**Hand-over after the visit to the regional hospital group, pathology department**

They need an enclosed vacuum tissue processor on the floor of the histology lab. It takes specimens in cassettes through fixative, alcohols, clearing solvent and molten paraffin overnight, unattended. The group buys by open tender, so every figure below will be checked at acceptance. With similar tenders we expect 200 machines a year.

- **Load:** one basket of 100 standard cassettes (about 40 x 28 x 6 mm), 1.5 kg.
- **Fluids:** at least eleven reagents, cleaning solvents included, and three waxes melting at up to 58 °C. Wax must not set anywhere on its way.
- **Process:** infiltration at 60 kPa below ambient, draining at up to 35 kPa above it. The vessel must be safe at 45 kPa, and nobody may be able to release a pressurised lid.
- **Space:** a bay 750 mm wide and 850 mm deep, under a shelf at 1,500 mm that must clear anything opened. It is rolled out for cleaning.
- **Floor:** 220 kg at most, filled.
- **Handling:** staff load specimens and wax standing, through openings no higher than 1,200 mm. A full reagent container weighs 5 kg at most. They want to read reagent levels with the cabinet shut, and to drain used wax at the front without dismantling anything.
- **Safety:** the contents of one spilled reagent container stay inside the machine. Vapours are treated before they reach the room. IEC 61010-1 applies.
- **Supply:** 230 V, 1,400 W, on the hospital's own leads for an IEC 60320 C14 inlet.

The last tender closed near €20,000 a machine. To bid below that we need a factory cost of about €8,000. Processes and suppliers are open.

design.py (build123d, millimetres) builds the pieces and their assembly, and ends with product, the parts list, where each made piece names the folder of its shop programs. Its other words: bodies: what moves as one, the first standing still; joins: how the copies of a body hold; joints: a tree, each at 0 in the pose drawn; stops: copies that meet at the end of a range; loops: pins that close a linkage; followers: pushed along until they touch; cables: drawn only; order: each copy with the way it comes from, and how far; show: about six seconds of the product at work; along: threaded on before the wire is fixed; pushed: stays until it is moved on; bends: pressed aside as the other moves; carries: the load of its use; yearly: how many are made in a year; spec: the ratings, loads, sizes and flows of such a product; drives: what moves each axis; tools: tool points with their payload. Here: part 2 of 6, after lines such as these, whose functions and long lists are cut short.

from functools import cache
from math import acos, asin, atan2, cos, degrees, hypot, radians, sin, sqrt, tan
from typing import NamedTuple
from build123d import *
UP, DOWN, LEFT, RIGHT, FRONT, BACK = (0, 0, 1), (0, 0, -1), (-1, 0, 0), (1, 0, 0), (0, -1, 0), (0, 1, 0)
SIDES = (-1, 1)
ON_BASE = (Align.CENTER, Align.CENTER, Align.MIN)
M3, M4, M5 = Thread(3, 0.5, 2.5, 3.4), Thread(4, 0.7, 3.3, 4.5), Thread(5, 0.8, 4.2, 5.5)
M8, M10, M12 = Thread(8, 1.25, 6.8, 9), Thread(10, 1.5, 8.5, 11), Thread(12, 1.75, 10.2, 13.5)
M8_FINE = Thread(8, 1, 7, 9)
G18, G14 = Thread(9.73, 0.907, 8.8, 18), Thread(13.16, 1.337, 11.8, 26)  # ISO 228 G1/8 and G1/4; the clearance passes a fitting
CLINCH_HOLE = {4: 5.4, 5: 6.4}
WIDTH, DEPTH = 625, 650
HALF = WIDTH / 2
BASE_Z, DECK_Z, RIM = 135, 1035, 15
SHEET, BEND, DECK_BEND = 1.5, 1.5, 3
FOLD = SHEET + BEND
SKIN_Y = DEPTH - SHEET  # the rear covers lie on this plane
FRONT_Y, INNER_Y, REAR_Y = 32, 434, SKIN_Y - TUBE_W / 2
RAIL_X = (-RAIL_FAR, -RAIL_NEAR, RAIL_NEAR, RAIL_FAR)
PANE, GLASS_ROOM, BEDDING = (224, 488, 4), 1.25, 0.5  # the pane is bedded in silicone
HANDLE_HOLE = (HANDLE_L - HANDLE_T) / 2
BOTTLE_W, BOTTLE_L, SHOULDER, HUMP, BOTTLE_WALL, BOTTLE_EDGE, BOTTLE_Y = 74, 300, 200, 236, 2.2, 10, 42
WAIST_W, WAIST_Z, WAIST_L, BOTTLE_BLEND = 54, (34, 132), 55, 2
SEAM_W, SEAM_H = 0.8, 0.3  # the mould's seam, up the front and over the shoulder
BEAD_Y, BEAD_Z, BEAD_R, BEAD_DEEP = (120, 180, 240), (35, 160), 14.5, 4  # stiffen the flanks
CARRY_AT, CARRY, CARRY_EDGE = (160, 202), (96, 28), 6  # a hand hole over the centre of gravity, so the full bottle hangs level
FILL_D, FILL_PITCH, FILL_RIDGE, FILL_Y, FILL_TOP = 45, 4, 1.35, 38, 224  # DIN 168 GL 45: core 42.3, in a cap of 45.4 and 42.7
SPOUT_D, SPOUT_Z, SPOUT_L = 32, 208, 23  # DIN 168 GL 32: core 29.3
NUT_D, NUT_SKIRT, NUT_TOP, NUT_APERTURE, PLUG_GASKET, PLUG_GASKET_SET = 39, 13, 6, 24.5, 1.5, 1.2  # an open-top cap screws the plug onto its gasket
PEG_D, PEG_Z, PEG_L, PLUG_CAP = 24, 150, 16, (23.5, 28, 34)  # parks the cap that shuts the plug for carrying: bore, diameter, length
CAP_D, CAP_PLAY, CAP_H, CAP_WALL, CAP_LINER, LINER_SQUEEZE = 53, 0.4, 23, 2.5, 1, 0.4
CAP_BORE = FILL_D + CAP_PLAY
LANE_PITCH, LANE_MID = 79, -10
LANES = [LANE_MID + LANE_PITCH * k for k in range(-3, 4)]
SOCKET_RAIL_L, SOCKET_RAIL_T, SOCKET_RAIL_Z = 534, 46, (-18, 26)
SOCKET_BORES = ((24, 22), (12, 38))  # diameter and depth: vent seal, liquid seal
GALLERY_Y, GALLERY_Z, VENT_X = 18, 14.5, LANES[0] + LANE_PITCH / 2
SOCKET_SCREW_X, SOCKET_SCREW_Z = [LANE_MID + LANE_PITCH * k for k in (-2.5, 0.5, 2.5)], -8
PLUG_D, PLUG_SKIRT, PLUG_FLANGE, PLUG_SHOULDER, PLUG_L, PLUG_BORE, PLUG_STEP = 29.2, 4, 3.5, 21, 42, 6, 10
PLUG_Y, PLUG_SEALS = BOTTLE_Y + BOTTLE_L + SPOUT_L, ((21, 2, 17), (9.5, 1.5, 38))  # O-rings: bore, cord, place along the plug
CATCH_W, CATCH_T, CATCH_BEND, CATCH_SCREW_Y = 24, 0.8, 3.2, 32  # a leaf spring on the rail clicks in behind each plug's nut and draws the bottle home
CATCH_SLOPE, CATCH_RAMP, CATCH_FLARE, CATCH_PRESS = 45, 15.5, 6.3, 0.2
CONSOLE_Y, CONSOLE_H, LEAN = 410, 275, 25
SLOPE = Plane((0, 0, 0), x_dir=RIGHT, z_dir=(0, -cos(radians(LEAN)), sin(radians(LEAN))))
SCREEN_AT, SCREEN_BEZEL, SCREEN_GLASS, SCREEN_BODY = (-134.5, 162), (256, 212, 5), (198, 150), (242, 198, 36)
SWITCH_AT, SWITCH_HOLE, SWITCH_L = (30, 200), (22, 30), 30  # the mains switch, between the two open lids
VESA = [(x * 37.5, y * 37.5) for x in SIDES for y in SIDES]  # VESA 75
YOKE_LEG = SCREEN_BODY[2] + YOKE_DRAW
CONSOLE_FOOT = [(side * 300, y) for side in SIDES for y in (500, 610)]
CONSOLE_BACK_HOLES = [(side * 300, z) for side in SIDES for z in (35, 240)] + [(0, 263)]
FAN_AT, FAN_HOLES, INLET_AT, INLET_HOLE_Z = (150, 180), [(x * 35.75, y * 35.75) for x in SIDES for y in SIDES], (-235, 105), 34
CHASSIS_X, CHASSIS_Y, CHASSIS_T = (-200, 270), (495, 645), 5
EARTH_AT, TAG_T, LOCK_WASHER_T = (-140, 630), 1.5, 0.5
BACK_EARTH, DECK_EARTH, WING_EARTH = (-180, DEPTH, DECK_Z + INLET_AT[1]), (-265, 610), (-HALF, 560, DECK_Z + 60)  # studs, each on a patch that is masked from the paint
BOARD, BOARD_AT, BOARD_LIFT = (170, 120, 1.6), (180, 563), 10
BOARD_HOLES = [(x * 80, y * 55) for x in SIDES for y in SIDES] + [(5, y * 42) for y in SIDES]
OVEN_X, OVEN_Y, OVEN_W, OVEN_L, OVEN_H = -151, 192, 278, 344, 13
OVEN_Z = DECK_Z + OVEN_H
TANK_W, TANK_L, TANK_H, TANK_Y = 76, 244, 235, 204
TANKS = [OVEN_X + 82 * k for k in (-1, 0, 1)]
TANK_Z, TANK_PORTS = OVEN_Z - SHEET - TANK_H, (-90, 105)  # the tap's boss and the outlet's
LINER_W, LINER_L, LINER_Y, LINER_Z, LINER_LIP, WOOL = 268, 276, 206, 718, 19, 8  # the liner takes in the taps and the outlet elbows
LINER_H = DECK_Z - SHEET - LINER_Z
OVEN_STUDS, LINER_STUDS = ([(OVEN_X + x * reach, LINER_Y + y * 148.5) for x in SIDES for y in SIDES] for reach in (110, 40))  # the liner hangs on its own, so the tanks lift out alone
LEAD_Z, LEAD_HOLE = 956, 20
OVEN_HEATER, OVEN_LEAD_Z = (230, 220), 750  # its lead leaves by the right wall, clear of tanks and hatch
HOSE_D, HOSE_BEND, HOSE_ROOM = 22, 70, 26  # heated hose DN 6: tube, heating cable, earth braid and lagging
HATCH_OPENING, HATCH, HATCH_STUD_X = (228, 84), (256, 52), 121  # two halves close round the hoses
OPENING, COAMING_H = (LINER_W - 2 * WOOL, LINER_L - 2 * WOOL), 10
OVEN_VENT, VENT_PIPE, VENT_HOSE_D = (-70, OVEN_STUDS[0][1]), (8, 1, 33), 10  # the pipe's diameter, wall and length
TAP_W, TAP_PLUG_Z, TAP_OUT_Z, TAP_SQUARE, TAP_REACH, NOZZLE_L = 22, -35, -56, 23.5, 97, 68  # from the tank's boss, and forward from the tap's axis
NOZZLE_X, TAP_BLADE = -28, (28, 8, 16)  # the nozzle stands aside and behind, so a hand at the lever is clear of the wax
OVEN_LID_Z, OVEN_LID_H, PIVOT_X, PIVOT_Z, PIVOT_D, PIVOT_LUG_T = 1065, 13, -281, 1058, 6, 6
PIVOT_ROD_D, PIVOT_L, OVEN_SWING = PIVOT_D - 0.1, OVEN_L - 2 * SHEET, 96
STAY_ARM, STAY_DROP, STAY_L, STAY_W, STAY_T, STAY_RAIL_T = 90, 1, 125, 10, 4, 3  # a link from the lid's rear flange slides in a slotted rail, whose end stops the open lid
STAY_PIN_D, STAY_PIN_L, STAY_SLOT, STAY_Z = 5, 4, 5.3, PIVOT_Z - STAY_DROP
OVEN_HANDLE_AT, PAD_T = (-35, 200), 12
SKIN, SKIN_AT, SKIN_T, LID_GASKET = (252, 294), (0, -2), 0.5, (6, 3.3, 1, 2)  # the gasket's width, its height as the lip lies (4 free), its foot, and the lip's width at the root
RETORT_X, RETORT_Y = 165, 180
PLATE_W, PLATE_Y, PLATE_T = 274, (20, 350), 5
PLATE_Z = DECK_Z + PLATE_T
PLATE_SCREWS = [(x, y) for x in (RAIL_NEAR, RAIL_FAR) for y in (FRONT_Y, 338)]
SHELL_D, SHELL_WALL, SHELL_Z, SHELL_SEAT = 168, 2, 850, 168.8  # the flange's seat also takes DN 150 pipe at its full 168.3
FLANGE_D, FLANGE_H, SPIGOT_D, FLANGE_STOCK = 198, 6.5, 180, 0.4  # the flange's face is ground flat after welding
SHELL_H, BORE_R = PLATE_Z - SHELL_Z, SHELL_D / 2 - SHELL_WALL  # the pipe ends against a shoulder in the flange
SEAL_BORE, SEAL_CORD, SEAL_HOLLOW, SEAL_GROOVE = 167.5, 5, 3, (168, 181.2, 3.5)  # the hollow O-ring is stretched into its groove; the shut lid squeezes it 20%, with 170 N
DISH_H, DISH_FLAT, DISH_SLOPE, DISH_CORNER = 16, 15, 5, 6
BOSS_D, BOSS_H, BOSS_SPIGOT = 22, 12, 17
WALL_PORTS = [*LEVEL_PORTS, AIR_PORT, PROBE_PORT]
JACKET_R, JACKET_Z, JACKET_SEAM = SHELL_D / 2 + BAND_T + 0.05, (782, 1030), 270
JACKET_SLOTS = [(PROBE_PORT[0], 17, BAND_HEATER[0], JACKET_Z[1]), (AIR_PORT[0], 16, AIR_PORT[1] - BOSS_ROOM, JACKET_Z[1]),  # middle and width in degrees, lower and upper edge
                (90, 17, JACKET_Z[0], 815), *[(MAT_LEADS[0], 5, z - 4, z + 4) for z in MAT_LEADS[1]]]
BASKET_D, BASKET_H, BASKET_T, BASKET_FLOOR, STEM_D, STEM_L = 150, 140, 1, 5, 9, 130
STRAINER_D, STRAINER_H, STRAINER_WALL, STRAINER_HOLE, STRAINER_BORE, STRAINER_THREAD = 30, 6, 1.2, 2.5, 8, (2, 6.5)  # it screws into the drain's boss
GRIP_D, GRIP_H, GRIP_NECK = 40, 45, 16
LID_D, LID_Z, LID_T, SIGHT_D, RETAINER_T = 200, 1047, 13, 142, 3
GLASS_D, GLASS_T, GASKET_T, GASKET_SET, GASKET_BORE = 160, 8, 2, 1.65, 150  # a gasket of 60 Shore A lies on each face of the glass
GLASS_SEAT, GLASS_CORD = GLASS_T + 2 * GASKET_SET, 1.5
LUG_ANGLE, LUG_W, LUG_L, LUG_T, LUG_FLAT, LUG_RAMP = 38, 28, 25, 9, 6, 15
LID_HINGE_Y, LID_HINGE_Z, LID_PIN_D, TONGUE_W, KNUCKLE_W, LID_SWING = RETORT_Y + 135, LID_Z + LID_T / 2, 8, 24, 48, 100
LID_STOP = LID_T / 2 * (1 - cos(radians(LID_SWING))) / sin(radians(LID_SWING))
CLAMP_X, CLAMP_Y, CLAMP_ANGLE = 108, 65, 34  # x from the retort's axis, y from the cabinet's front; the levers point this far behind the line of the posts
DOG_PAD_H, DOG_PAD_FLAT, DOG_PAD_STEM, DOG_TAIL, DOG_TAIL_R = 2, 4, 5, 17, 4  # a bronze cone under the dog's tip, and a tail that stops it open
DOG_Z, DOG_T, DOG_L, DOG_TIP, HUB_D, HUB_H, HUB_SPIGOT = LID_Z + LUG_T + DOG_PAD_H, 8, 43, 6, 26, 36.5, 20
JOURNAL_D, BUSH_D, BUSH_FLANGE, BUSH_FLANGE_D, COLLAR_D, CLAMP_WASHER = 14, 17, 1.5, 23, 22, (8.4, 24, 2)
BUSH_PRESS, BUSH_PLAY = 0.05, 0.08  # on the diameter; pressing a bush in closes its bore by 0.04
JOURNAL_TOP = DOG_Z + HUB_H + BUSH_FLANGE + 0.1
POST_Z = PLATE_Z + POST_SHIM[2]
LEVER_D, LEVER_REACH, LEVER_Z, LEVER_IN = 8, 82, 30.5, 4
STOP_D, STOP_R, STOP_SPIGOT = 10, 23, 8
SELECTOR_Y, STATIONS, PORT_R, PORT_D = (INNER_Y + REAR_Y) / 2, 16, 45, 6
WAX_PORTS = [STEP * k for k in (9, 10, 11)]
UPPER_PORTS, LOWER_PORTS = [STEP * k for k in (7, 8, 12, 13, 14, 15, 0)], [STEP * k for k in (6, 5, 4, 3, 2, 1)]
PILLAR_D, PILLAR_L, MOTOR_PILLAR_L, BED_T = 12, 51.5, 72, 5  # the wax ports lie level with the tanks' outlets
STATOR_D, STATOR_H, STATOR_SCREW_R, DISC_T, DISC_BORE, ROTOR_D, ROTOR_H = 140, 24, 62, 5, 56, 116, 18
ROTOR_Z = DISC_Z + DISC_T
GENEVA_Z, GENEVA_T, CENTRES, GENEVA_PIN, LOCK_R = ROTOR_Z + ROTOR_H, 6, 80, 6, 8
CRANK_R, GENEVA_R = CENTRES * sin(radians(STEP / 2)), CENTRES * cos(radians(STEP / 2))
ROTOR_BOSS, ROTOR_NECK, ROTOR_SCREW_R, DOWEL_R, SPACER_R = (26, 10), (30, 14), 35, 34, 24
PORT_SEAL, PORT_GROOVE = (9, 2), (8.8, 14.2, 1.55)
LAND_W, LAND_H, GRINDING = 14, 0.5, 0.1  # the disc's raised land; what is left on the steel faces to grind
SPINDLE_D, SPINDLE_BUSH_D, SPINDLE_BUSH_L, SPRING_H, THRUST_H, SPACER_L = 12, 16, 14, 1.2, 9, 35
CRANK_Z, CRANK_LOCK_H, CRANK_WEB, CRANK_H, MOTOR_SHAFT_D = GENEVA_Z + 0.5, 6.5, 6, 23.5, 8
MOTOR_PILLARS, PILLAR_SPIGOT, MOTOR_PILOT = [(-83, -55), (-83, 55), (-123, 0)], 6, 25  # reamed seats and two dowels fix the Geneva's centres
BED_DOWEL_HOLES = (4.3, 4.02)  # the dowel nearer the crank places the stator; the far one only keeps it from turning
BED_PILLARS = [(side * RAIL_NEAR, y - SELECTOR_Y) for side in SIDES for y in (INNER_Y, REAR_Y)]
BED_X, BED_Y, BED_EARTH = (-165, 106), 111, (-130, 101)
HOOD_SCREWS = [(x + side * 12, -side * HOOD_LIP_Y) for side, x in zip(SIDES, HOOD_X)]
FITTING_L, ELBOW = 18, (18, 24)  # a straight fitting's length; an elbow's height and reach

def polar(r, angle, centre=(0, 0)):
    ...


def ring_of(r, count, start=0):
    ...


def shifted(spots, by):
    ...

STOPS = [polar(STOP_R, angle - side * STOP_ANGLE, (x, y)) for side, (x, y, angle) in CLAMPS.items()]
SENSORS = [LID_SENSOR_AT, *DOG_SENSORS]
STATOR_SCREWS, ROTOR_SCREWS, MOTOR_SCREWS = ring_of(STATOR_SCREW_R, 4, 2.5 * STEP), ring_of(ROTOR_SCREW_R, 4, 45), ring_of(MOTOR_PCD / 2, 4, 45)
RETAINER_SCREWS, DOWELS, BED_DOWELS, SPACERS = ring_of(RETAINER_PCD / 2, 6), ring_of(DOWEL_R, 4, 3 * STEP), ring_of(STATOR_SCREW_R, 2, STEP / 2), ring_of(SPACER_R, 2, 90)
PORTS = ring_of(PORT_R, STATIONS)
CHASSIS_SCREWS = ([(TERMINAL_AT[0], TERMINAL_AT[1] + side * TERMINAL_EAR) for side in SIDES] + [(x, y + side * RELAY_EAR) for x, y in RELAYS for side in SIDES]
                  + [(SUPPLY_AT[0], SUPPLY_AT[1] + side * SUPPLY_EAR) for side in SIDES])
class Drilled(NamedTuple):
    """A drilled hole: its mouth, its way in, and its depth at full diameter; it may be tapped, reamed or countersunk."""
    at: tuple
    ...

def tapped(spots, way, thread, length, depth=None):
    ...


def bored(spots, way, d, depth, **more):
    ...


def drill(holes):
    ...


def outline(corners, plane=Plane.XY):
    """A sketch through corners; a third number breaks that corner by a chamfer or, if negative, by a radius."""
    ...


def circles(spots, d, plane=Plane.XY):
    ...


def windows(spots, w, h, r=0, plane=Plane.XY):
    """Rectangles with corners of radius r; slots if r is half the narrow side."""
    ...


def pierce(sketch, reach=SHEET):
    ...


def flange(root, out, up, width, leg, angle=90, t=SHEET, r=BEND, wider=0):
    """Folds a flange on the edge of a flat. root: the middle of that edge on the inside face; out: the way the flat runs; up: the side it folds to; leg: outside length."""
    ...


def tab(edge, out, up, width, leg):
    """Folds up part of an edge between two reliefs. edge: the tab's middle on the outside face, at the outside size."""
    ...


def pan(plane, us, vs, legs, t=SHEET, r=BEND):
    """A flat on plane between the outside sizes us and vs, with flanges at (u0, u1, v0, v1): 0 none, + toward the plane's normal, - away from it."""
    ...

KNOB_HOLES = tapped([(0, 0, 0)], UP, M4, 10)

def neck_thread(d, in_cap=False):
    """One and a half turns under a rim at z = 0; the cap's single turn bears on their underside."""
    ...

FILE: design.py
def bottle_form(inset=0, past=0):
    """The bottle about the middle of its lower front edge, less inset all round; its necks run on by past."""
    corner, hollow, (low, high) = -BOTTLE_EDGE - 2, -8, WAIST_Z
    flank = [(0, 0, corner), (BOTTLE_L, 0, corner), (BOTTLE_L, HUMP, corner), (110, HUMP, 2 * corner), (76, SHOULDER, hollow), (0, SHOULDER, corner),
             (0, high, corner), (WAIST_L, high, hollow), (WAIST_L, low + 20, hollow), (0, low, corner)]
    grip = [(0.4, 4, corner), (WAIST_L + 30, 4, corner), (WAIST_L + 30, SHOULDER - 12, corner), (0.4, SHOULDER - 12, corner)]
    with BuildPart() as form:
        for corners, width in ((flank, BOTTLE_W), (grip, WAIST_W)):
            side = outline(corners, Plane.YZ).face()
            half = extrude(Face(side.outer_wire().offset_2d(-inset)) if inset else side, amount=width / 2 - inset, dir=RIGHT, taper=1, mode=Mode.PRIVATE)
            add(half.fillet(BOTTLE_EDGE - inset, half.faces().sort_by(Axis.X)[-1].edges()))
        fillet([edge for edge in form.edges(Select.NEW) if edge.bounding_box().min.X > WAIST_W / 2 - inset - 0.01], BOTTLE_BLEND + inset)
        hole = [size + 2 * inset for size in CARRY]
        extrude(windows([CARRY_AT], *hole, hole[1] / 2, Plane.YZ), amount=BOTTLE_W / 2, taper=-1, mode=Mode.SUBTRACT)
        fillet(form.faces().sort_by(Axis.X)[-1].inner_wires()[0].edges(), CARRY_EDGE - inset)
        r, (foot, head) = BEAD_R + inset, BEAD_Z
        bead = revolve(outline([(0, foot - r), (r, foot - r, 0.01 - r), (r, head + r, 0.01 - r), (0, head + r)], Plane.XZ), Axis.Z, mode=Mode.PRIVATE)
        with Locations(*[(BOTTLE_W / 2 + BEAD_R - BEAD_DEEP, y) for y in BEAD_Y]):
            add(bead, mode=Mode.SUBTRACT)
        fillet(form.edges(Select.NEW), BOTTLE_EDGE - inset)
        mirror(about=Plane.YZ)
        filler, spout = Pos(0, FILL_Y, FILL_TOP), Pos(0, BOTTLE_L + SPOUT_L, SPOUT_Z) * Rot(X=-90)
        for rim, d, length in ((filler, FILL_D - 2 * FILL_RIDGE, FILL_TOP - SHOULDER), (spout, SPOUT_D - 2 * FILL_RIDGE, SPOUT_L)):
            r, root, cone = d / 2 - inset, -length - inset, 2 + 0.6 * inset
            add(rim * revolve(outline([(0, root - 2), (r + cone + 2, root - 2), (r, root + cone), (r, past), (0, past)], Plane.XZ), Axis.Z, mode=Mode.PRIVATE))
        r, root, cone = PEG_D / 2 - inset, BOTTLE_L - inset, 1 + 0.6 * inset
        peg = outline([(0, root - 2), (r + cone + 2, root - 2), (r, root + cone), (r, root + PEG_L, inset - 4), (0, root + PEG_L)], Plane.XY.offset(PEG_Z))
        revolve(peg, Axis((0, 0, PEG_Z), BACK))
        if not inset:
            add(filler * neck_thread(FILL_D))
            add(spout * neck_thread(SPOUT_D))
            neck = FILL_Y - FILL_D / 2 + 1
            seam = [(-SEAM_H, -corner), (1, -corner), (1, SHOULDER - 1, corner + 1), (neck, SHOULDER - 1), (neck, SHOULDER + SEAM_H), (-SEAM_H, SHOULDER + SEAM_H, corner - SEAM_H)]
            extrude(outline(seam, Plane.YZ), amount=SEAM_W / 2, both=True)
    return form.part


def make_bottle():
    with BuildPart() as bottle:
        add(bottle_form())
        add(bottle_form(BOTTLE_WALL, 1), mode=Mode.SUBTRACT)
    return bottle.part


def make_bottle_cap():
    """About the neck's rim."""
    skirt = CAP_H - CAP_WALL
    with BuildPart() as cap:
        revolve(outline([(0, CAP_LINER), (CAP_BORE / 2, CAP_LINER), (CAP_BORE / 2, -skirt, 0.8), (CAP_D / 2, -skirt), (CAP_D / 2 - 1.5, CAP_WALL, -2.5), (0, CAP_WALL)], Plane.XZ), Axis.Z)
        add(neck_thread(FILL_D, in_cap=True))
    return cap.part


VENT_R, VENT_W, VENT_ARC, VENT_WEB = 7.4, 2.2, 90, 3  # three slots of 77 mm2 in all, against the liquid's 28


def plug_vents(high):
    with BuildPart() as slot:
        revolve(windows([(VENT_R, PLUG_SHOULDER - VENT_WEB + high / 2)], VENT_W, high, plane=Plane.XZ.rotated((0, 0, -VENT_ARC / 2))), Axis.Z, VENT_ARC)
    return [slot.part.rotate(Axis.Z, angle) for angle in (0, 120, 240)]


def make_bottle_plug():
    """About the rear neck's rim. The dip tube is pushed into its taper first, and goes in through the neck with it."""
    (big, big_cord, big_z), (small, small_cord, small_z) = PLUG_SEALS
    outer, inner = (d / 2 - 0.15 for d, _ in SOCKET_BORES)
    skirt, web = SPOUT_D / 2 - FILL_RIDGE - BOTTLE_WALL - 0.45, PLUG_SHOULDER - VENT_WEB

    def groove(r, bore, cord, z):
        return [(r, z - 0.75 * cord), (bore / 2, z - 0.65 * cord), (bore / 2, z + 0.65 * cord), (r, z + 0.75 * cord)]

    with BuildPart() as plug:
        revolve(outline([(skirt - 0.1, -PLUG_SKIRT, 0.6), (skirt, PLUG_GASKET_SET), (PLUG_D / 2, PLUG_GASKET_SET), (PLUG_D / 2, PLUG_FLANGE - 0.15), (outer, PLUG_FLANGE), *groove(outer, big, big_cord, big_z),
                         (outer, PLUG_SHOULDER - 0.2, 0.8), (inner, PLUG_SHOULDER), *groove(inner, small, small_cord, small_z), (inner, PLUG_L, 0.8), (PLUG_BORE / 2 + 0.3, PLUG_L), (PLUG_BORE / 2, PLUG_STEP),
                         (3.8, PLUG_STEP), (4.1, 0), (6, 0), (6.2, web), (8.6, web), (8.9, -PLUG_SKIRT)], Plane.XZ), Axis.Z)
        add(plug_vents(VENT_WEB + 1), mode=Mode.SUBTRACT)
    return plug.part


def make_plug_nut():
    """About the rear neck's rim."""
    bore = (SPOUT_D + CAP_PLAY) / 2
    with BuildPart() as nut:
        revolve(outline([(NUT_APERTURE / 2, PLUG_FLANGE), (bore, PLUG_FLANGE), (bore, -NUT_SKIRT, 0.8), (NUT_D / 2, -NUT_SKIRT), (NUT_D / 2 - 1, NUT_TOP, -2), (NUT_APERTURE / 2, NUT_TOP)], Plane.XZ), Axis.Z)
        add(neck_thread(SPOUT_D, in_cap=True))
    return nut.part


def make_plug_cap():
    """About its mouth. On the plug it covers the bore and the vents."""
    bore, d, length = PLUG_CAP
    with BuildPart() as cap:
        revolve(outline([(bore / 2, 0, 0.8), (d / 2, 0), (d / 2, length, -2), (0, length), (0, length - 2), (bore / 2, length - 2)], Plane.XZ), Axis.Z)
    return cap.part


SOCKET_X = [x - LANE_MID for x in LANES]
SOCKET_RAIL_PORTS = (tapped([(x, SOCKET_RAIL_T, 0) for x in SOCKET_X], FRONT, G18, 8.5, 11) + tapped([(VENT_X - LANE_MID, SOCKET_RAIL_T, GALLERY_Z)], FRONT, G18, 8.5, SOCKET_RAIL_T - GALLERY_Y - 1)
                     + tapped([(x - LANE_MID, SOCKET_RAIL_T, SOCKET_SCREW_Z) for x in SOCKET_SCREW_X], FRONT, M5, 16))
CATCH_HOLES = tapped([(x, CATCH_SCREW_Y, SOCKET_RAIL_Z[1]) for x in SOCKET_X], DOWN, M4, 11)
SOCKET_RAIL_ENDS = [hole for side in SIDES for hole in tapped([(side * SOCKET_RAIL_L / 2, GALLERY_Y, GALLERY_Z)], (-side, 0, 0), G18, 9, 12)]


def make_socket_rail():
    """Seven push-in sockets on one vent gallery, about the middle socket's mouth."""
    low, high = SOCKET_RAIL_Z
    with BuildPart() as rail:
        extrude(outline([(0, low), (SOCKET_RAIL_T, low), (SOCKET_RAIL_T, high), (0, high)], Plane.YZ), amount=SOCKET_RAIL_L / 2, both=True)
        pierce(circles([(GALLERY_Y, GALLERY_Z)], G18.drill, Plane.YZ), SOCKET_RAIL_L)
        (vent_d, vent_l), (liquid_d, liquid_l) = SOCKET_BORES
        socket = revolve(outline([(0, 0), (vent_d / 2 + 1, 0), (vent_d / 2, 1), (vent_d / 2, vent_l), (liquid_d / 2 + 1, vent_l), (liquid_d / 2, vent_l + 1), (liquid_d / 2, liquid_l), (0, liquid_l)]), Axis.Y, mode=Mode.PRIVATE)
        with Locations(*[(x, 0, 0) for x in SOCKET_X]):
            add(socket, mode=Mode.SUBTRACT)
        drill(SOCKET_RAIL_PORTS + SOCKET_RAIL_ENDS + CATCH_HOLES)
    return rail.part


def make_bottle_catch():
    """About the socket's mouth, on the rail's top. Its heel lies against the bulkhead, and its ramp bears on the rim of the plug's nut."""
    slope, fall = radians(CATCH_SLOPE), SOCKET_RAIL_Z[1] - NUT_D / 2 + CATCH_PRESS / cos(radians(CATCH_SLOPE))
    knee = fall / tan(slope) - NUT_TOP - NUT_SKIRT
    down, under = Vector(0, -cos(slope), -sin(slope)), Vector(0, sin(slope), -cos(slope))
    root = knee + CATCH_BEND * tan(slope / 2)
    ramp = CATCH_RAMP - (CATCH_BEND + CATCH_T) * tan(slope)  # from the knee to where the nose's bend begins
    with BuildPart() as leaf:
        extrude(windows([(0, (root + SOCKET_RAIL_T) / 2)], CATCH_W, SOCKET_RAIL_T - root), amount=CATCH_T)
        flange((0, root, 0), FRONT, DOWN, CATCH_W, ramp + CATCH_T * tan(slope / 2), CATCH_SLOPE, CATCH_T, CATCH_BEND)
        flange(Vector(0, knee, 0) + down * ramp - under * CATCH_T, down, -under, CATCH_W, CATCH_FLARE, 2 * CATCH_SLOPE, CATCH_T, CATCH_BEND)
        pierce(circles([(0, CATCH_SCREW_Y)], M4.clear))
    return leaf.part


# ---------------------------------------------------------------- console
def make_console():
    """About the middle of its foot's front edge."""
    lean, deep = radians(LEAN), SKIN_Y - CONSOLE_Y
    foot, crest = SHEET * tan(lean), CONSOLE_H / cos(lean) - FOLD * tan(radians(45 - LEAN / 2))
    behind = lambda z: FOLD / cos(lean) + z * tan(lean)  # where a wing begins
    with BuildPart() as console:
        extrude(outline([(FOLD - HALF, foot), (HALF - FOLD, foot), (HALF - FOLD, crest), (FOLD - HALF, crest)], SLOPE), amount=-SHEET)
        pierce(windows([SCREEN_AT], SCREEN_BODY[0] + 2, SCREEN_BODY[1] + 2, 3, SLOPE))
        pierce(windows([SWITCH_AT], *SWITCH_HOLE, 1, SLOPE))
        flange(SLOPE.from_local_coords((0, crest, -SHEET)), SLOPE.y_dir, -SLOPE.z_dir, WIDTH - 2 * FOLD, deep - FOLD - CONSOLE_H * tan(lean), 90 - LEAN, wider=BEND - 0.25)
        flange((0, deep - FOLD, CONSOLE_H - SHEET), BACK, DOWN, WIDTH - 48, 22)
        for side in SIDES:
            wing = Plane.YZ.offset(side * (HALF - SHEET / 2))
            flange(SLOPE.from_local_coords((side * (HALF - FOLD), (crest + 2) / 2, -SHEET)), (side, 0, 0), -SLOPE.z_dir, crest - 2, FOLD + 1)
            extrude(outline([(behind(0), 0), (deep - FOLD, 0), (deep - FOLD, CONSOLE_H), (behind(CONSOLE_H), CONSOLE_H)], wing), amount=SHEET / 2, both=True)
            pierce(windows([(190, 100 + 11 * k) for k in range(12)], 44, 4, 2, wing))  # air outlets
            tab((side * HALF, 146, 0), DOWN, (-side, 0, 0), 146, 22)
            flange((side * (HALF - SHEET), deep - FOLD, CONSOLE_H / 2), BACK, (-side, 0, 0), CONSOLE_H - 4, 22)
        pierce(circles(shifted(CONSOLE_FOOT, (0, -CONSOLE_Y)), M4.clear))
        pierce(circles([(WING_EARTH[1] - CONSOLE_Y, WING_EARTH[2] - DECK_Z)], M4.d, Plane.YZ.offset(-HALF)))
        pierce(circles(CONSOLE_BACK_HOLES, CLINCH_HOLE[4], Plane.XZ.offset(-deep)))
    return console.part


def make_console_back():
    with BuildPart() as cover:
        extrude(windows([(0, CONSOLE_H / 2)], WIDTH - 2 * FOLD, CONSOLE_H - 3, 2, Plane.XZ), amount=-SHEET)
        pierce(circles(CONSOLE_BACK_HOLES + shifted(FAN_HOLES, FAN_AT) + [(INLET_AT[0], INLET_AT[1] + side * INLET_HOLE_Z) for side in SIDES], M4.clear, Plane.XZ))
        pierce(windows([INLET_AT], 29, 57, 2, Plane.XZ))
        pierce(circles([(BACK_EARTH[0], INLET_AT[1])], M4.d, Plane.XZ))
        for k in range(-4, 5):
            pierce(windows([(FAN_AT[0], FAN_AT[1] + 7.5 * k)], round(2 * sqrt(37**2 - (7.5 * k) ** 2)), 4.5, 2.25, Plane.XZ))
    return cover.part


def make_screen_yoke():
    """Draws the touch panel against the console from behind."""
    reach = SCREEN_BODY[1] / 2 + 12
    with BuildPart() as yoke:
        pan(Plane.XY, (-50, 50), (-reach, reach), (0, 0, YOKE_LEG, YOKE_LEG))
        pierce(circles(VESA, M4.clear))
    return yoke.part


CHASSIS_HOLES = (tapped([(x, y, CHASSIS_T) for x, y in CHASSIS_SCREWS + [EARTH_AT]], DOWN, M4, CHASSIS_T + 2, CHASSIS_T + 3)
                 + tapped([(x, y, CHASSIS_T) for x, y in shifted(BOARD_HOLES, BOARD_AT)], DOWN, M3, CHASSIS_T + 2, CHASSIS_T + 3))


def make_electrics_plate():
    """Carries the electrics and spreads the relays' heat."""
    with BuildPart() as plate:
        extrude(windows([(sum(CHASSIS_X) / 2, sum(CHASSIS_Y) / 2)], CHASSIS_X[1] - CHASSIS_X[0], CHASSIS_Y[1] - CHASSIS_Y[0], 5), amount=CHASSIS_T)
        pierce(circles([(x, REAR_Y) for x in RAIL_X[1:]], M5.clear), CHASSIS_T)
        drill(CHASSIS_HOLES)
    return plate.part


def make_controller_board():
    with BuildPart() as board:
        extrude(windows([(0, 0)], *BOARD[:2]), amount=BOARD[2])
        pierce(circles(BOARD_HOLES, 3.2), BOARD[2])
    return board.part


# ---------------------------------------------------------------- wax oven
OUTLET_Z, (TAP_Y, OUTLET_Y) = TANK_Z - BOSS_H, (TANK_Y + y for y in TANK_PORTS)
HOSE_Z = OUTLET_Z - ELBOW[0]
LINER_GROMMETS = [(x, LEAD_Z) for x in TANKS]
HATCH_STUDS = [(OVEN_X + x * HATCH_STUD_X, HOSE_Z + z * HATCH[1] / 2) for z in SIDES for x in SIDES]
HATCH_HOSES = [(x - OVEN_X, 0) for x in TANKS]
LEAD_HOLES = shifted(LINER_GROMMETS, (-OVEN_X, -LINER_Z))
TAP_HOLES = [([(x + aside - OVEN_X, OUTLET_Z + z - LINER_Z) for x in TANKS], d) for aside, z, d in ((0, TAP_PLUG_Z, 12), (NOZZLE_X, TAP_OUT_Z, 14))]
WEEP_AT, WEEP_D = (0, -120), 10
WOOL_H = LINER_H - SHEET - WOOL
PIVOT_LUG_HOLES = bored([(0, -PIVOT_LUG_T / 2, 0)], BACK, PIVOT_D, PIVOT_LUG_T + 1, reamed=True)
PIVOT_ROD_HOLES = [hole for side in SIDES for hole in tapped([(0, 0, side * PIVOT_L / 2)], (0, 0, -side), M3, 8)]
OVEN_LID_HOLES = [Drilled((0, side * OVEN_L / 2, 0), (0, -side, 0), M3.clear, 3) for side in SIDES] + bored([(STAY_ARM, OVEN_L / 2, -STAY_DROP)], FRONT, STAY_PIN_D + 0.1, 3)
STAY_HOLES = tapped([(x, 0, 0) for x in (0, STAY_L)], BACK, M4, STAY_T + 2, STAY_T + 3)
OVEN_HANDLE_SCREWS = [(OVEN_HANDLE_AT[0], OVEN_HANDLE_AT[1] + side * HANDLE_HOLE) for side in SIDES]


def make_oven_top():
    """About the middle of its top face."""
    with BuildPart() as top:
        pan(Plane.XY.offset(-SHEET), (-OVEN_W / 2, OVEN_W / 2), (-OVEN_L / 2, OVEN_L / 2), (-OVEN_H,) * 4)
        pierce(windows([(x - OVEN_X, TANK_Y - OVEN_Y) for x in TANKS], TANK_W - 2 * SHEET, TANK_L - 2 * SHEET, 2))
        pierce(circles(shifted(OVEN_STUDS, (-OVEN_X, -OVEN_Y)), M4.d))
        pierce(circles(shifted([OVEN_VENT], (-OVEN_X, -OVEN_Y)), VENT_PIPE[0] + 0.1))
    return top.part


def make_vent_pipe():
    """Leads the tanks' fumes from under the lid to their carbon filter."""
    d, wall, length = VENT_PIPE
    return make_ring(d - 2 * wall, d, length)


def box_floor(w, l):
    """Two of its corners follow the bends of the walls."""
    extrude(outline([(-w / 2, -l / 2, -FOLD), (w / 2, -l / 2), (w / 2, l / 2, -FOLD), (-w / 2, l / 2)]), amount=SHEET)


def box_wall(w, l, high):
    """The right side and the rear end of a welded box; turned round, its other two walls."""
    pan(Plane((w / 2, 0, 0), x_dir=BACK, z_dir=LEFT), (SHEET - l / 2, l / 2), (-high, -SHEET), (0, w, 0, 0))


def make_tank_floor():
    with BuildPart() as floor:
        box_floor(TANK_W, TANK_L)
        pierce(circles([(0, y) for y in TANK_PORTS], BOSS_SPIGOT + 0.2))
    return floor.part


def make_tank_wall():
    with BuildPart() as wall:
        box_wall(TANK_W, TANK_L, TANK_H)
    return wall.part


def make_coaming():
    """Two of them stand round the deck's opening and keep spills out of the oven."""
    with BuildPart() as strip:
        box_wall(*(size + 2 * SHEET for size in OPENING), COAMING_H + SHEET)
    return strip.part


BOSS_HOLES = tapped([(0, 0, BOSS_H)], DOWN, G14, BOSS_H + 5, BOSS_H + 8)


def make_weld_boss():
    with BuildPart() as boss:
        revolve(outline([(0, -SHEET), (BOSS_SPIGOT / 2, -SHEET), (BOSS_SPIGOT / 2, 0), (BOSS_D / 2, 0), (BOSS_D / 2, BOSS_H, 0.5), (0, BOSS_H)], Plane.XZ), Axis.Z)
        drill(BOSS_HOLES)
    return boss.part


def make_liner_floor():
    with BuildPart() as floor:
        box_floor(LINER_W, LINER_L)
        pierce(circles([WEEP_AT], WEEP_D))
    return floor.part


def liner_wall():
    box_wall(LINER_W, LINER_L, LINER_H - FOLD)
    flange((0, LINER_L / 2, LINER_H - FOLD), UP, BACK, LINER_W - 30, LINER_LIP + SHEET)
    pierce(circles(shifted(OVEN_STUDS + LINER_STUDS, (-OVEN_X, -LINER_Y)), M4.clear, Plane.XY.offset(LINER_H)))


def make_liner_front():
    """It stands turned round."""
    with BuildPart() as wall:
        liner_wall()
        pierce(circles([(OVEN_X - OVEN_VENT[0], LINER_Y - OVEN_VENT[1])], VENT_PIPE[0] + 1, Plane.XY.offset(LINER_H)))
        for spots, d in TAP_HOLES:
            pierce(circles([(-x, z) for x, z in spots], d + 2, Plane.XZ.offset(-LINER_L / 2)))
    return wall.part


def make_liner_back():
    """Through its hatch a spanner reaches the three outlets, and the floor under them is seen."""
    back = Plane.XZ.offset(-LINER_L / 2)
    with BuildPart() as wall:
        liner_wall()
        pierce(circles(LEAD_HOLES, LEAD_HOLE, back))
        pierce(circles([(0, OVEN_LEAD_Z - LINER_Z)], LEAD_HOLE, Plane.YZ.offset(LINER_W / 2)))
        pierce(windows([(0, HOSE_Z - LINER_Z)], *HATCH_OPENING, 5, back))
        pierce(circles(shifted(HATCH_STUDS, (-OVEN_X, -LINER_Z)), M4.d, back))
    return wall.part


def make_oven_hatch():
    """The upper half, about the middle hose."""
    w, h = HATCH
    with BuildPart() as half:
        extrude(outline([(-w / 2, 0.25), (w / 2, 0.25), (w / 2, h, -3), (-w / 2, h, -3)]), amount=SHEET)
        pierce(circles(HATCH_HOSES, HOSE_ROOM))
        pierce(circles([(side * HATCH_STUD_X, h / 2) for side in SIDES], M4.clear))
    return half.part


def make_hatch_pad():
    """Fills the opening and closes on the hoses."""
    w, h = HATCH_OPENING[0] - 4, HATCH_OPENING[1] / 2 - 2
    with BuildPart() as pad:
        extrude(windows([(0, h / 2 + 0.25)], w, h), amount=WOOL)
        pierce(circles(HATCH_HOSES, HOSE_D), WOOL)
    return pad.part


def make_floor_insulation():
    with BuildPart() as slab:
        extrude(windows([(0, 0)], LINER_W - 2 * FOLD, LINER_L - 2 * FOLD), amount=WOOL)
        pierce(circles([WEEP_AT], WEEP_D), WOOL)
    return slab.part


def make_wall_insulation(width=LINER_L - 2 * (SHEET + WOOL), holes=()):
    with BuildPart() as slab:
        extrude(windows([(0, WOOL_H / 2)], width, WOOL_H, plane=Plane.XZ), amount=WOOL)
        for spots, d in holes:
            pierce(circles(shifted(spots, (0, -SHEET - WOOL)), d, Plane.XZ), WOOL)
    return slab.part


def make_right_insulation():
    return make_wall_insulation(holes=[([(0, OVEN_LEAD_Z - LINER_Z)], LEAD_HOLE + 4)])


def make_front_insulation():
    return make_wall_insulation(LINER_W - 2 * FOLD, TAP_HOLES)


def make_rear_insulation():
    with BuildPart() as slab:
        add(make_wall_insulation(LINER_W - 2 * FOLD, [(LEAD_HOLES, LEAD_HOLE + 4)]))
        pierce(windows([(0, HOSE_Z - LINER_Z - SHEET - WOOL)], *HATCH_OPENING, plane=Plane.XZ), WOOL)
    return slab.part


def make_oven_lid():
    """About the middle of its pivot."""
    left, right, top = OVEN_X - OVEN_W / 2 - PIVOT_X, OVEN_X + OVEN_W / 2 - PIVOT_X, OVEN_LID_Z - PIVOT_Z
    low = top - OVEN_LID_H
    with BuildPart() as lid:
        pan(Plane.XY.offset(top - SHEET), (left, right), (-OVEN_L / 2, OVEN_L / 2), (0, -OVEN_LID_H, -OVEN_LID_H, -OVEN_LID_H))
        pierce(outline([(left, low), (left + 4, low), (left, low + 4)], Plane.XZ), OVEN_L)
        pierce(circles(shifted(OVEN_HANDLE_SCREWS, (-PIVOT_X, -OVEN_Y)), M4.clear, Plane.XY.offset(top)))
        drill(OVEN_LID_HOLES)
    return lid.part


def make_lid_pad():
    """Insulates the oven lid, shut in by its skin."""
    with BuildPart() as pad:
        extrude(windows([SKIN_AT], *(size - 4 * SKIN_T for size in SKIN)), amount=PAD_T)
        pierce(circles(shifted(OVEN_HANDLE_SCREWS, (-OVEN_X, -OVEN_Y)), 10), PAD_T)
    return pad.part


def make_lid_skin():
    """The face over the wax that is wiped clean."""
    (w, l), high = SKIN, PAD_T + SKIN_T
    with BuildPart() as skin:
        pan(Plane(SKIN_AT), (-w / 2, w / 2), (-l / 2, l / 2), (high,) * 4, SKIN_T, SKIN_T)
    return skin.part

def make_lid_gasket():
    """A lip strip, mitred round the three tanks and the vent."""
    (x, y), (wide, high, foot, root) = (size / 2 - 2 * SKIN_T for size in SKIN), LID_GASKET
    under, start = high - foot, Plane((SKIN_AT[0] + x - wide, SKIN_AT[1], 0), x_dir=RIGHT, z_dir=FRONT)
    with BuildPart() as gasket:
        with BuildLine() as path:
            Polyline(shifted([(x, 0), (x, y), (-x, y), (-x, -y), (x, -y)], SKIN_AT), close=True)
        section = outline([(0, high), (0, under), (wide - root, 0), (wide, 0), (root, under), (wide, under), (wide, high)], start)
        sweep(section, path.line, transition=Transition.RIGHT)
    return gasket.part


def make_pivot_lug():
    """About its bore."""
    foot = OVEN_Z - PIVOT_Z
    with BuildPart() as lug:
        extrude(outline([(-3, foot), (16, foot), (16, foot + 3), (3.5, 4.8, -4), (-4.8, 4.8, -4.5), (-4.8, -1, -3)], Plane.XZ), amount=PIVOT_LUG_T / 2, both=True)
        drill(PIVOT_LUG_HOLES)
    return lug.part


def make_pivot_rod():
    with BuildPart() as rod:
        Cylinder(PIVOT_ROD_D / 2, PIVOT_L)
        drill(PIVOT_ROD_HOLES)
    return rod.part


STAY_RAISED = polar(hypot(STAY_ARM, STAY_DROP), OVEN_SWING - degrees(atan2(STAY_DROP, STAY_ARM)), (0, STAY_DROP))  # the open lid's pin, from the slot's line under the pivot
STAY_TRAVEL = (round(STAY_RAISED[0] + sqrt(STAY_L**2 - STAY_RAISED[1] ** 2), 2), STAY_ARM + STAY_L)  # the sliding pin, open and shut


def make_stay_rail():
    """About its slot's line under the lid's pivot."""
    start, end, foot = STAY_TRAVEL[0] - STAY_PIN_D / 2, STAY_TRAVEL[1] + STAY_PIN_D, OVEN_Z - STAY_Z
    with BuildPart() as rail:
        extrude(outline([(start - 8, foot), (end + 6, foot), (end + 6, 5.5, -3), (start - 8, 5.5, -3)], Plane.XZ), amount=STAY_RAIL_T)
        pierce(windows([((start + end) / 2, 0)], end - start, STAY_SLOT, STAY_SLOT / 2, Plane.XZ), STAY_RAIL_T)
    return rail.part


def make_stay_link():
    """About the lid's pin."""
    with BuildPart() as link:
        extrude(windows([(STAY_L / 2, 0)], STAY_L + STAY_W, STAY_W, STAY_W / 2, Plane.XZ), amount=-STAY_T)
        drill(STAY_HOLES)
    return link.part


# ---------------------------------------------------------------- retort
def on_plate(spots):
    return [(x - RETORT_X, y - RETORT_Y, PLATE_T) for x, y in spots]


PLATE_HOLES = bored(on_plate(PLATE_SCREWS), DOWN, M5.clear, PLATE_T + 1, sink=11.2) + tapped(on_plate(SENSORS), DOWN, M8_FINE, PLATE_T + 2, PLATE_T + 4)
SHELL_HOLES = [Drilled((*polar(SHELL_D / 2, angle), z - SHELL_Z), (*polar(-1, angle), 0), BOSS_SPIGOT + 0.2, 5) for angle, z in WALL_PORTS]
LID_RING_HOLES = tapped([(x, y, LID_T) for x, y in RETAINER_SCREWS], DOWN, M4, 6.5)
RETAINER_HOLES = bored([(x, y, RETAINER_T) for x, y in RETAINER_SCREWS], DOWN, M4.clear, RETAINER_T + 1, sink=9)
TONGUE_HOLES = bored([(TONGUE_W / 2, 0, 0)], LEFT, LID_PIN_D, TONGUE_W + 1, reamed=True)
KNUCKLE_HOLES = bored([(KNUCKLE_W / 2, 0, 0)], LEFT, LID_PIN_D, KNUCKLE_W + 1, reamed=True)
KNUCKLE_Y = (-9, 16)
HUB_HOLES = bored([(HUB_D / 2, 0, LEVER_Z)], LEFT, LEVER_D + 0.1, 8)
HUB_BORE = bored([(0, 0, 0)], UP, BUSH_D, HUB_H + 2, reamed=True)


def make_retort_plate():
    with BuildPart() as plate:
        extrude(windows([(0, sum(PLATE_Y) / 2 - RETORT_Y)], PLATE_W, PLATE_Y[1] - PLATE_Y[0], 3), amount=PLATE_T)
        pierce(circles([(0, 0)], SPIGOT_D + 0.4), PLATE_T)
        pierce(circles([(side * CLAMP_X, CLAMP_Y - RETORT_Y) for side in SIDES], M12.d + 0.3), PLATE_T)
        pierce(circles(shifted(STOPS, (-RETORT_X, -RETORT_Y)), STOP_SPIGOT + 0.3), PLATE_T)
        drill(PLATE_HOLES)
    return plate.part


def make_retort_flange(stock=0):
    """About the face that lies on the plate, level with the shell's shoulder. stock: as it is turned, with so much on its face for grinding."""
    seat, (inner, outer, deep), top = SHELL_SEAT / 2, SEAL_GROOVE, FLANGE_H + stock
    groove = [] if stock else [(outer / 2, top), (outer / 2, top - deep), (inner / 2, top - deep), (inner / 2, top)]
    with BuildPart() as ring:
        revolve(outline([(seat, -PLATE_T, 0.5), (SPIGOT_D / 2, -PLATE_T, 0.5), (SPIGOT_D / 2, 0), (FLANGE_D / 2, 0), (FLANGE_D / 2, top, 1 + stock), *groove, (BORE_R, top), (BORE_R, 0), (seat, 0)], Plane.XZ), Axis.Z)
    return ring.part


def make_retort_shell():
    with BuildPart() as shell:
        Cylinder(SHELL_D / 2, SHELL_H, align=ON_BASE)
        Hole(BORE_R)
        drill(SHELL_HOLES)
    return shell.part


def dish_profile(out=0):
    """The floor's inside from the drain to the rim, or a face that far outside it."""
    slope = radians(DISH_SLOPE)
    knee = DISH_FLAT + out * tan(slope / 2)
    return [(BOSS_SPIGOT / 2 + 0.1, -out), (knee, -out), (BORE_R + out, (BORE_R + out - knee) * tan(slope) - out, -DISH_CORNER - out), (BORE_R + out, DISH_H)]


def make_retort_floor():
    with BuildPart() as floor:
        revolve(outline(dish_profile() + dish_profile(SHELL_WALL)[::-1], Plane.XZ), Axis.Z)
    return floor.part


JACKET_GAP = 0.5  # degrees, at the seam


def make_retort_jacket():
    """Lags the wall and, below it, the drain's boss and elbow."""
    def sector(middle, wide, low, high, more=0, mode=Mode.ADD):
        section = windows([(JACKET_R + WOOL / 2, (low + high) / 2 - JACKET_Z[0])], WOOL + more, high - low, plane=Plane.XZ.rotated((0, 0, middle - wide / 2)))
        revolve(section, Axis.Z, wide, mode=mode)

    with BuildPart() as jacket:
        sector(JACKET_SEAM + 180, 360 - JACKET_GAP, *JACKET_Z)
        for slot in JACKET_SLOTS:
            sector(*slot, 2, Mode.SUBTRACT)
    return jacket.part


def make_jacket_floor():
    with BuildPart() as floor:
        Cylinder(JACKET_R - 0.05, WOOL, align=ON_BASE)
    return floor.part


def make_strainer():
    """The cup's welded lid."""
    with BuildPart() as strainer:
        Cylinder(STRAINER_D / 2, BASKET_T, align=ON_BASE)
        pierce(circles([(0, 0), *ring_of(5.5, 6), *ring_of(11, 12)], STRAINER_HOLE))
    return strainer.part


STRAINER_CUP_HOLES = [Drilled((*polar(STRAINER_D / 2, angle), STRAINER_WALL + 0.3 + STRAINER_HOLE / 2), (*polar(-1, angle), 0), STRAINER_HOLE, 2 * STRAINER_WALL) for angle in range(0, 360, 30)]


def make_strainer_cup():
    """About the face that sits on the retort's floor."""
    r, bore, relief, (start, end) = STRAINER_D / 2, STRAINER_BORE / 2, G14.d / 2 - 1, STRAINER_THREAD
    with BuildPart() as cup:
        revolve(outline([(bore, -end), (G14.d / 2, -end, 0.8), (G14.d / 2, -start), (relief, -start), (relief, 0), (r, 0), (r, STRAINER_H), (r - STRAINER_WALL, STRAINER_H),
                         (r - STRAINER_WALL, STRAINER_WALL), (bore, STRAINER_WALL)], Plane.XZ), Axis.Z)
        drill(STRAINER_CUP_HOLES)
    return cup.part


BASKET_SLOTS, BASKET_SLOT, BASKET_ROWS, BASKET_GAP = 24, (6, 32), (30, 70, 110), 0.4


def make_basket_wall():
    with BuildPart() as wall:
        Cylinder(BASKET_D / 2, BASKET_H, align=ON_BASE)
        Hole(BASKET_D / 2 - BASKET_T)
        slots = extrude(windows([(0, z) for z in BASKET_ROWS], *BASKET_SLOT, BASKET_SLOT[0] / 2, Plane.YZ.offset(BASKET_D / 2)), amount=3, both=True, mode=Mode.PRIVATE)
        with PolarLocations(0, BASKET_SLOTS, 180 / BASKET_SLOTS):
            add(slots, mode=Mode.SUBTRACT)
        extrude(windows([(BASKET_D / 2, 0)], 6, BASKET_GAP), amount=BASKET_H, mode=Mode.SUBTRACT)  # welded seam
    return wall.part


def make_basket_disc():
    """The basket's floor, and its cover."""
    with BuildPart() as disc:
        Cylinder(BASKET_D / 2 - BASKET_T - 0.2, BASKET_T, align=ON_BASE)
        pierce(circles([(0, 0)], 6.2))
        pierce(circles([*ring_of(20, 8), *ring_of(34, 14), *ring_of(48, 20), *ring_of(62, 26)], 8))
    return disc.part


def make_basket_stem():
    with BuildPart() as stem:
        revolve(outline([(0, -2), (3, -2, 0.3), (3, 0), (STEM_D / 2, 0), (STEM_D / 2, STEM_L), (1.5, STEM_L), (1.5, STEM_L + 1.2), (M4.d / 2, STEM_L + 1.2), (M4.d / 2, STEM_L + 9, 0.5), (0, STEM_L + 9)], Plane.XZ), Axis.Z)
    return stem.part


def make_basket_knob():
    """Two fingers hook under its head."""
    with BuildPart() as knob:
        revolve(outline([(0, 0), (GRIP_NECK / 2, 0, 0.5), (GRIP_NECK / 2, GRIP_H - 10, -4), (GRIP_D / 2, GRIP_H - 10, -2), (GRIP_D / 2, GRIP_H, -3), (0, GRIP_H)], Plane.XZ), Axis.Z)
        drill(KNOB_HOLES)
    return knob.part


def make_lid_ring():
    seat = LID_T - GLASS_SEAT
    with BuildPart() as ring:
        revolve(outline([(SIGHT_D / 2, 0, 0.5), (LID_D / 2, 0, 0.5), (LID_D / 2, LID_T), (GLASS_D / 2 + GLASS_ROOM, LID_T, 0.5), (GLASS_D / 2 + GLASS_ROOM, seat), (SIGHT_D / 2, seat)], Plane.XZ), Axis.Z)
        drill(LID_RING_HOLES)
    return ring.part


def make_glass_retainer():
    with BuildPart() as ring:
        Cylinder(LID_D / 2, RETAINER_T, align=ON_BASE)
        Hole(SIGHT_D / 2)
        drill(RETAINER_HOLES)
    return ring.part


def make_glass_gasket():
    with BuildPart() as gasket:
        Cylinder(GLASS_D / 2 + GLASS_ROOM - 0.25, GASKET_T, align=ON_BASE)
        Hole(GASKET_BORE / 2)
    return gasket.part


def make_lid_lug():
    """Stands out along z. The dog's pad climbs a ramp onto the flat; ramp and cone together catch a lug that stands 5 mm high."""
    drop = (LUG_W - LUG_FLAT) / 2 * tan(radians(LUG_RAMP))
    with BuildPart() as lug:
        extrude(outline([(-LUG_W / 2, 0), (LUG_W / 2, 0), (LUG_W / 2, LUG_T - drop), (LUG_FLAT / 2, LUG_T), (-LUG_FLAT / 2, LUG_T), (-LUG_W / 2, LUG_T - drop)]), amount=LUG_L)
    return lug.part


def make_lid_tongue():
    """About the hinge pin."""
    root = RETORT_Y + LID_D / 2 - LID_HINGE_Y
    with BuildPart() as tongue:
        extrude(windows([(root / 2, 0)], -root, LID_T, plane=Plane.YZ), amount=TONGUE_W / 2, both=True)
        Cylinder(LID_T / 2, TONGUE_W, rotation=(0, 90, 0))
        drill(TONGUE_HOLES)
    return tongue.part


SLOT_W = TONGUE_W + 0.4


def make_hinge_block():
    """About the hinge pin; the slot's back wall stops the open lid."""
    (front, back), foot = KNUCKLE_Y, PLATE_Z - LID_HINGE_Z
    with BuildPart() as block:
        extrude(outline([(front, foot), (back, foot), (back, LID_T / 2), (front, LID_T / 2)], Plane.YZ), amount=KNUCKLE_W / 2, both=True)
        pierce(windows([(0, front)], SLOT_W, 2 * (LID_STOP - front)), -foot)
        drill(KNUCKLE_HOLES)
    return block.part


def make_hinge_pin():
    r, clip = LID_PIN_D / 2 - 0.025, KNUCKLE_W + 0.2
    with BuildPart() as pin:
        revolve(outline([(0, -2.5), (5.5, -2.5, 0.5), (5.5, 0), (r, 0), (r, clip), (3, clip), (3, clip + 0.8), (r, clip + 0.8), (r, clip + 3, 0.3), (0, clip + 3)], Plane.XZ), Axis.Z)
    return pin.part


POST_STUD_L, POST_H, POST_TIP_L = 20, JOURNAL_TOP - POST_Z, 10.5
POST_TOMMY_HOLE = bored([(0, COLLAR_D / 2, 8)], FRONT, 5, 6)  # holds the post while its nuts are tightened


def make_clamp_post():
    """About the face that stands on its shim."""
    collar, top, r = DOG_Z - POST_Z - 0.2, POST_H, (JOURNAL_D - BUSH_PLAY) / 2
    with BuildPart() as post:
        revolve(outline([(0, -POST_STUD_L), (M12.d / 2, -POST_STUD_L, 1.2), (M12.d / 2, 0), (COLLAR_D / 2, 0), (COLLAR_D / 2, collar, 0.5), (r, collar), (r, top, 0.3), (3, top), (3, top + 2), (M8.d / 2, top + 2),
                         (M8.d / 2, top + POST_TIP_L, 0.9), (0, top + POST_TIP_L)], Plane.XZ), Axis.Z)
        drill(POST_TOMMY_HOLE)
    return post.part


def make_clamp_hub():
    with BuildPart() as hub:
        revolve(outline([(BUSH_D / 2, 0, 0.5), (HUB_SPIGOT / 2, 0, 0.3), (HUB_SPIGOT / 2, DOG_T), (HUB_D / 2, DOG_T), (HUB_D / 2, HUB_H, 1.5), (BUSH_D / 2, HUB_H, 0.5)], Plane.XZ), Axis.Z)
        drill(HUB_HOLES)
    return hub.part


def make_clamp_bush():
    r, rim = (BUSH_D + BUSH_PRESS) / 2, BUSH_FLANGE_D / 2
    with BuildPart() as bush:
        revolve(outline([(JOURNAL_D / 2, 0, 0.3), (r, 0, 0.4), (r, HUB_H), (rim, HUB_H), (rim, HUB_H + BUSH_FLANGE, 0.5), (JOURNAL_D / 2, HUB_H + BUSH_FLANGE, 0.3)], Plane.XZ), Axis.Z)
    return bush.part


DOG_HOLES = bored([(DOG_L, 0, 0)], UP, DOG_PAD_STEM, DOG_T + 1, reamed=True)


def make_clamp_dog():
    flank = 90 - degrees(asin((HUB_D / 2 - DOG_TIP) / DOG_L))
    with BuildPart() as dog:
        with BuildSketch():
            Circle(HUB_D / 2)
            with Locations((DOG_L, 0)):
                Circle(DOG_TIP)
            Polygon(polar(HUB_D / 2, -flank), polar(DOG_TIP, -flank, (DOG_L, 0)), polar(DOG_TIP, flank, (DOG_L, 0)), polar(HUB_D / 2, flank), align=None)
            SlotCenterPoint((-DOG_TAIL / 2, 0), (0, 0), 2 * DOG_TAIL_R)
            Circle(HUB_SPIGOT / 2 + 0.05, mode=Mode.SUBTRACT)
        extrude(amount=DOG_T)
        drill(DOG_HOLES)
    return dog.part


def make_dog_pad():
    """About the shoulder that bears under the dog."""
    stem, rim = (DOG_PAD_STEM + 0.025) / 2, DOG_TIP - 0.25
    with BuildPart() as pad:
        revolve(outline([(0, -DOG_PAD_H), (DOG_PAD_FLAT / 2, -DOG_PAD_H), (rim, -0.3), (rim, 0), (stem, 0), (stem, DOG_T - 0.5, 0.4), (0, DOG_T - 0.5)], Plane.XZ), Axis.Z)
    return pad.part


LEVER_L = LEVER_REACH - HUB_D / 2 + LEVER_IN


def make_clamp_lever():
    with BuildPart() as lever:
        revolve(outline([(0, 0), (LEVER_D / 2, 0, 0.4), (LEVER_D / 2, LEVER_L, 0.8), (0, LEVER_L)], Plane.XZ), Axis.Z)
    return lever.part


def make_clamp_stop():
    """Plug-welded from under the plate."""
    high, low = DOG_Z + DOG_T - PLATE_Z, 1 - PLATE_T
    with BuildPart() as pin:
        revolve(outline([(0, low), (STOP_SPIGOT / 2, low, 0.5), (STOP_SPIGOT / 2, 0), (STOP_D / 2, 0), (STOP_D / 2, high, -3.5), (0, high)], Plane.XZ), Axis.Z)
    return pin.part


# ---------------------------------------------------------------- selector valve
STATOR_TOP_HOLES = bored([(x, y, STATOR_H) for x, y in PORTS], DOWN, PORT_D, 13, sink=PORT_D + 0.4)
STATOR_FOOT_HOLES = (tapped([(*polar(PORT_R, a), 0) for a in UPPER_PORTS + LOWER_PORTS], UP, G18, 8.5, 12) + tapped([(x, y, 0) for x, y in STATOR_SCREWS], UP, M5, 9)
                     + tapped([(x, y, 0) for x, y in SPACERS], UP, M3, 7.5) + bored([(x, y, 0) for x, y in BED_DOWELS], UP, 3.97, 8, reamed=True))
STATOR_SIDE_HOLES = [hole for a in WAX_PORTS for hole in tapped([(*polar(STATOR_D / 2, a), STATOR_H / 2)], (*polar(-1, a), 0), G18, 8.5, STATOR_D / 2 - PORT_R)]
DISC_HOLES = bored([(PORT_R, 0, DISC_T)], DOWN, PORT_D, DISC_T + 1) + bored([(x, y, DISC_T) for x, y in DOWELS], DOWN, 4.1, DISC_T + 1)
ROTOR_OUTLET = tapped([(0, 0, ROTOR_H + ROTOR_BOSS[1])], DOWN, G18, 8.5, 20)
ROTOR_SPINDLE_HOLE = tapped([(0, 0, -ROTOR_NECK[1])], UP, M8, 12)
ROTOR_FACE_HOLES = bored([(PORT_R, 0, 0)], UP, PORT_D, ROTOR_H / 2) + bored([(x, y, 0) for x, y in DOWELS], UP, 3.97, 8, reamed=True)
ROTOR_PASSAGE = tapped([(ROTOR_D / 2, 0, ROTOR_H / 2)], LEFT, M8, 10, ROTOR_D / 2)
ROTOR_TOP_HOLES = tapped([(x, y, ROTOR_H) for x, y in ROTOR_SCREWS], DOWN, M5, 8)
GENEVA_HOLES = bored([(x, y, GENEVA_T) for x, y in ROTOR_SCREWS], DOWN, M5.clear, GENEVA_T + 1)
CRANK_PIN_HOLE = bored([(-CRANK_R, 0, CRANK_LOCK_H)], UP, GENEVA_PIN - 0.03, CRANK_WEB + 1, reamed=True)
CRANK_BORE = bored([(0, 0, CRANK_H)], DOWN, MOTOR_SHAFT_D, 16, reamed=True)
CRANK_SCREW_Z = CRANK_H - 5.5
CRANK_SCREW_HOLE = tapped([(10, 0, CRANK_SCREW_Z)], LEFT, M5, 8, 10)
PILLAR_HOLES = tapped([(0, 0, PILLAR_L)], DOWN, M5, 9)
PILLAR_TOMMY_HOLE = bored([(0, PILLAR_D / 2, 25)], FRONT, 4, PILLAR_D + 1)
PILLAR_STUD_L, SPIGOT_H = 12, 3
BED_HOLES = (bored([(x, y, BED_T) for x, y in MOTOR_PILLARS], DOWN, PILLAR_SPIGOT, BED_T + 2, reamed=True)
             + bored([(*BED_DOWELS[0], BED_T)], DOWN, BED_DOWEL_HOLES[0], BED_T + 2) + bored([(*BED_DOWELS[1], BED_T)], DOWN, BED_DOWEL_HOLES[1], BED_T + 2, reamed=True)
             + tapped([(x, y, BED_T) for x, y in HOOD_SCREWS + [BED_EARTH]], DOWN, M4, BED_T + 2, BED_T + 3) + bored([(x, y, BED_T) for x, y in BED_PILLARS], DOWN, M5.clear, BED_T + 1, sink=11.2))
MOTOR_PLATE_HOLES = bored([(x - CENTRES, y, BED_T) for x, y in MOTOR_SCREWS], DOWN, M4.clear, BED_T + 1) + bored([(x, y, BED_T) for x, y in MOTOR_PILLARS], DOWN, PILLAR_SPIGOT, BED_T + 2, reamed=True)
PILOT_HOLE = bored([(-CENTRES, 0, BED_T)], DOWN, MOTOR_PILOT, BED_T + 2, reamed=True)


def make_selector_stator(stock=0):
    """stock: left on the seal face."""
    top, neck = STATOR_H + stock, ROTOR_NECK[0] / 2 + 2
    with BuildPart() as stator:
        revolve(outline([(SPINDLE_BUSH_D / 2, 0, 0.5), (STATOR_D / 2, 0, 1), (STATOR_D / 2, top, 1 + stock), (neck, top, 0.5 + stock), (neck, SPINDLE_BUSH_L), (SPINDLE_BUSH_D / 2, SPINDLE_BUSH_L)], Plane.XZ), Axis.Z)
        drill(STATOR_TOP_HOLES + STATOR_FOOT_HOLES + STATOR_SIDE_HOLES)
    return stator.part


def make_seal_disc():
    """Turns with the rotor, on four dowels, so the O-ring between them lies still. Its land alone slides over the stator's ports: 400 kPa against 45 of the liquid."""
    inner, outer = PORT_R - LAND_W / 2, PORT_R + LAND_W / 2
    with BuildPart() as disc:
        revolve(outline([(DISC_BORE / 2, DISC_T), (ROTOR_D / 2, DISC_T), (ROTOR_D / 2, LAND_H), (outer, LAND_H), (outer, 0), (inner, 0), (inner, LAND_H), (DISC_BORE / 2, LAND_H)], Plane.XZ), Axis.Z)
        drill(DISC_HOLES)
    return disc.part


def make_selector_rotor(stock=0):
    """stock: left on the seal face."""
    (boss_d, boss_h), (neck_d, neck_h), (inner, outer, deep) = ROTOR_BOSS, ROTOR_NECK, PORT_GROOVE
    with BuildPart() as rotor:
        revolve(outline([(0, -neck_h), (neck_d / 2, -neck_h, 0.5), (neck_d / 2, -stock), (ROTOR_D / 2, -stock, 0.5 + stock), (ROTOR_D / 2, ROTOR_H, 0.5), (boss_d / 2 - 0.025, ROTOR_H), (boss_d / 2 - 0.025, ROTOR_H + boss_h, 0.8), (0, ROTOR_H + boss_h)], Plane.XZ), Axis.Z)
        with BuildSketch():
            with Locations((PORT_R, 0)):
                Circle(outer / 2)
                Circle(inner / 2, mode=Mode.SUBTRACT)
        extrude(amount=deep, mode=Mode.SUBTRACT)
        drill(ROTOR_OUTLET + ROTOR_SPINDLE_HOLE + ROTOR_FACE_HOLES + ROTOR_PASSAGE + ROTOR_TOP_HOLES)
    return rotor.part


SPINDLE_Z, SPINDLE_TIP_D = ROTOR_Z - ROTOR_NECK[1], 5.98
SPINDLE_STUD_L, SPINDLE_THREAD, SPINDLE_L = 10, (26, 41), 63
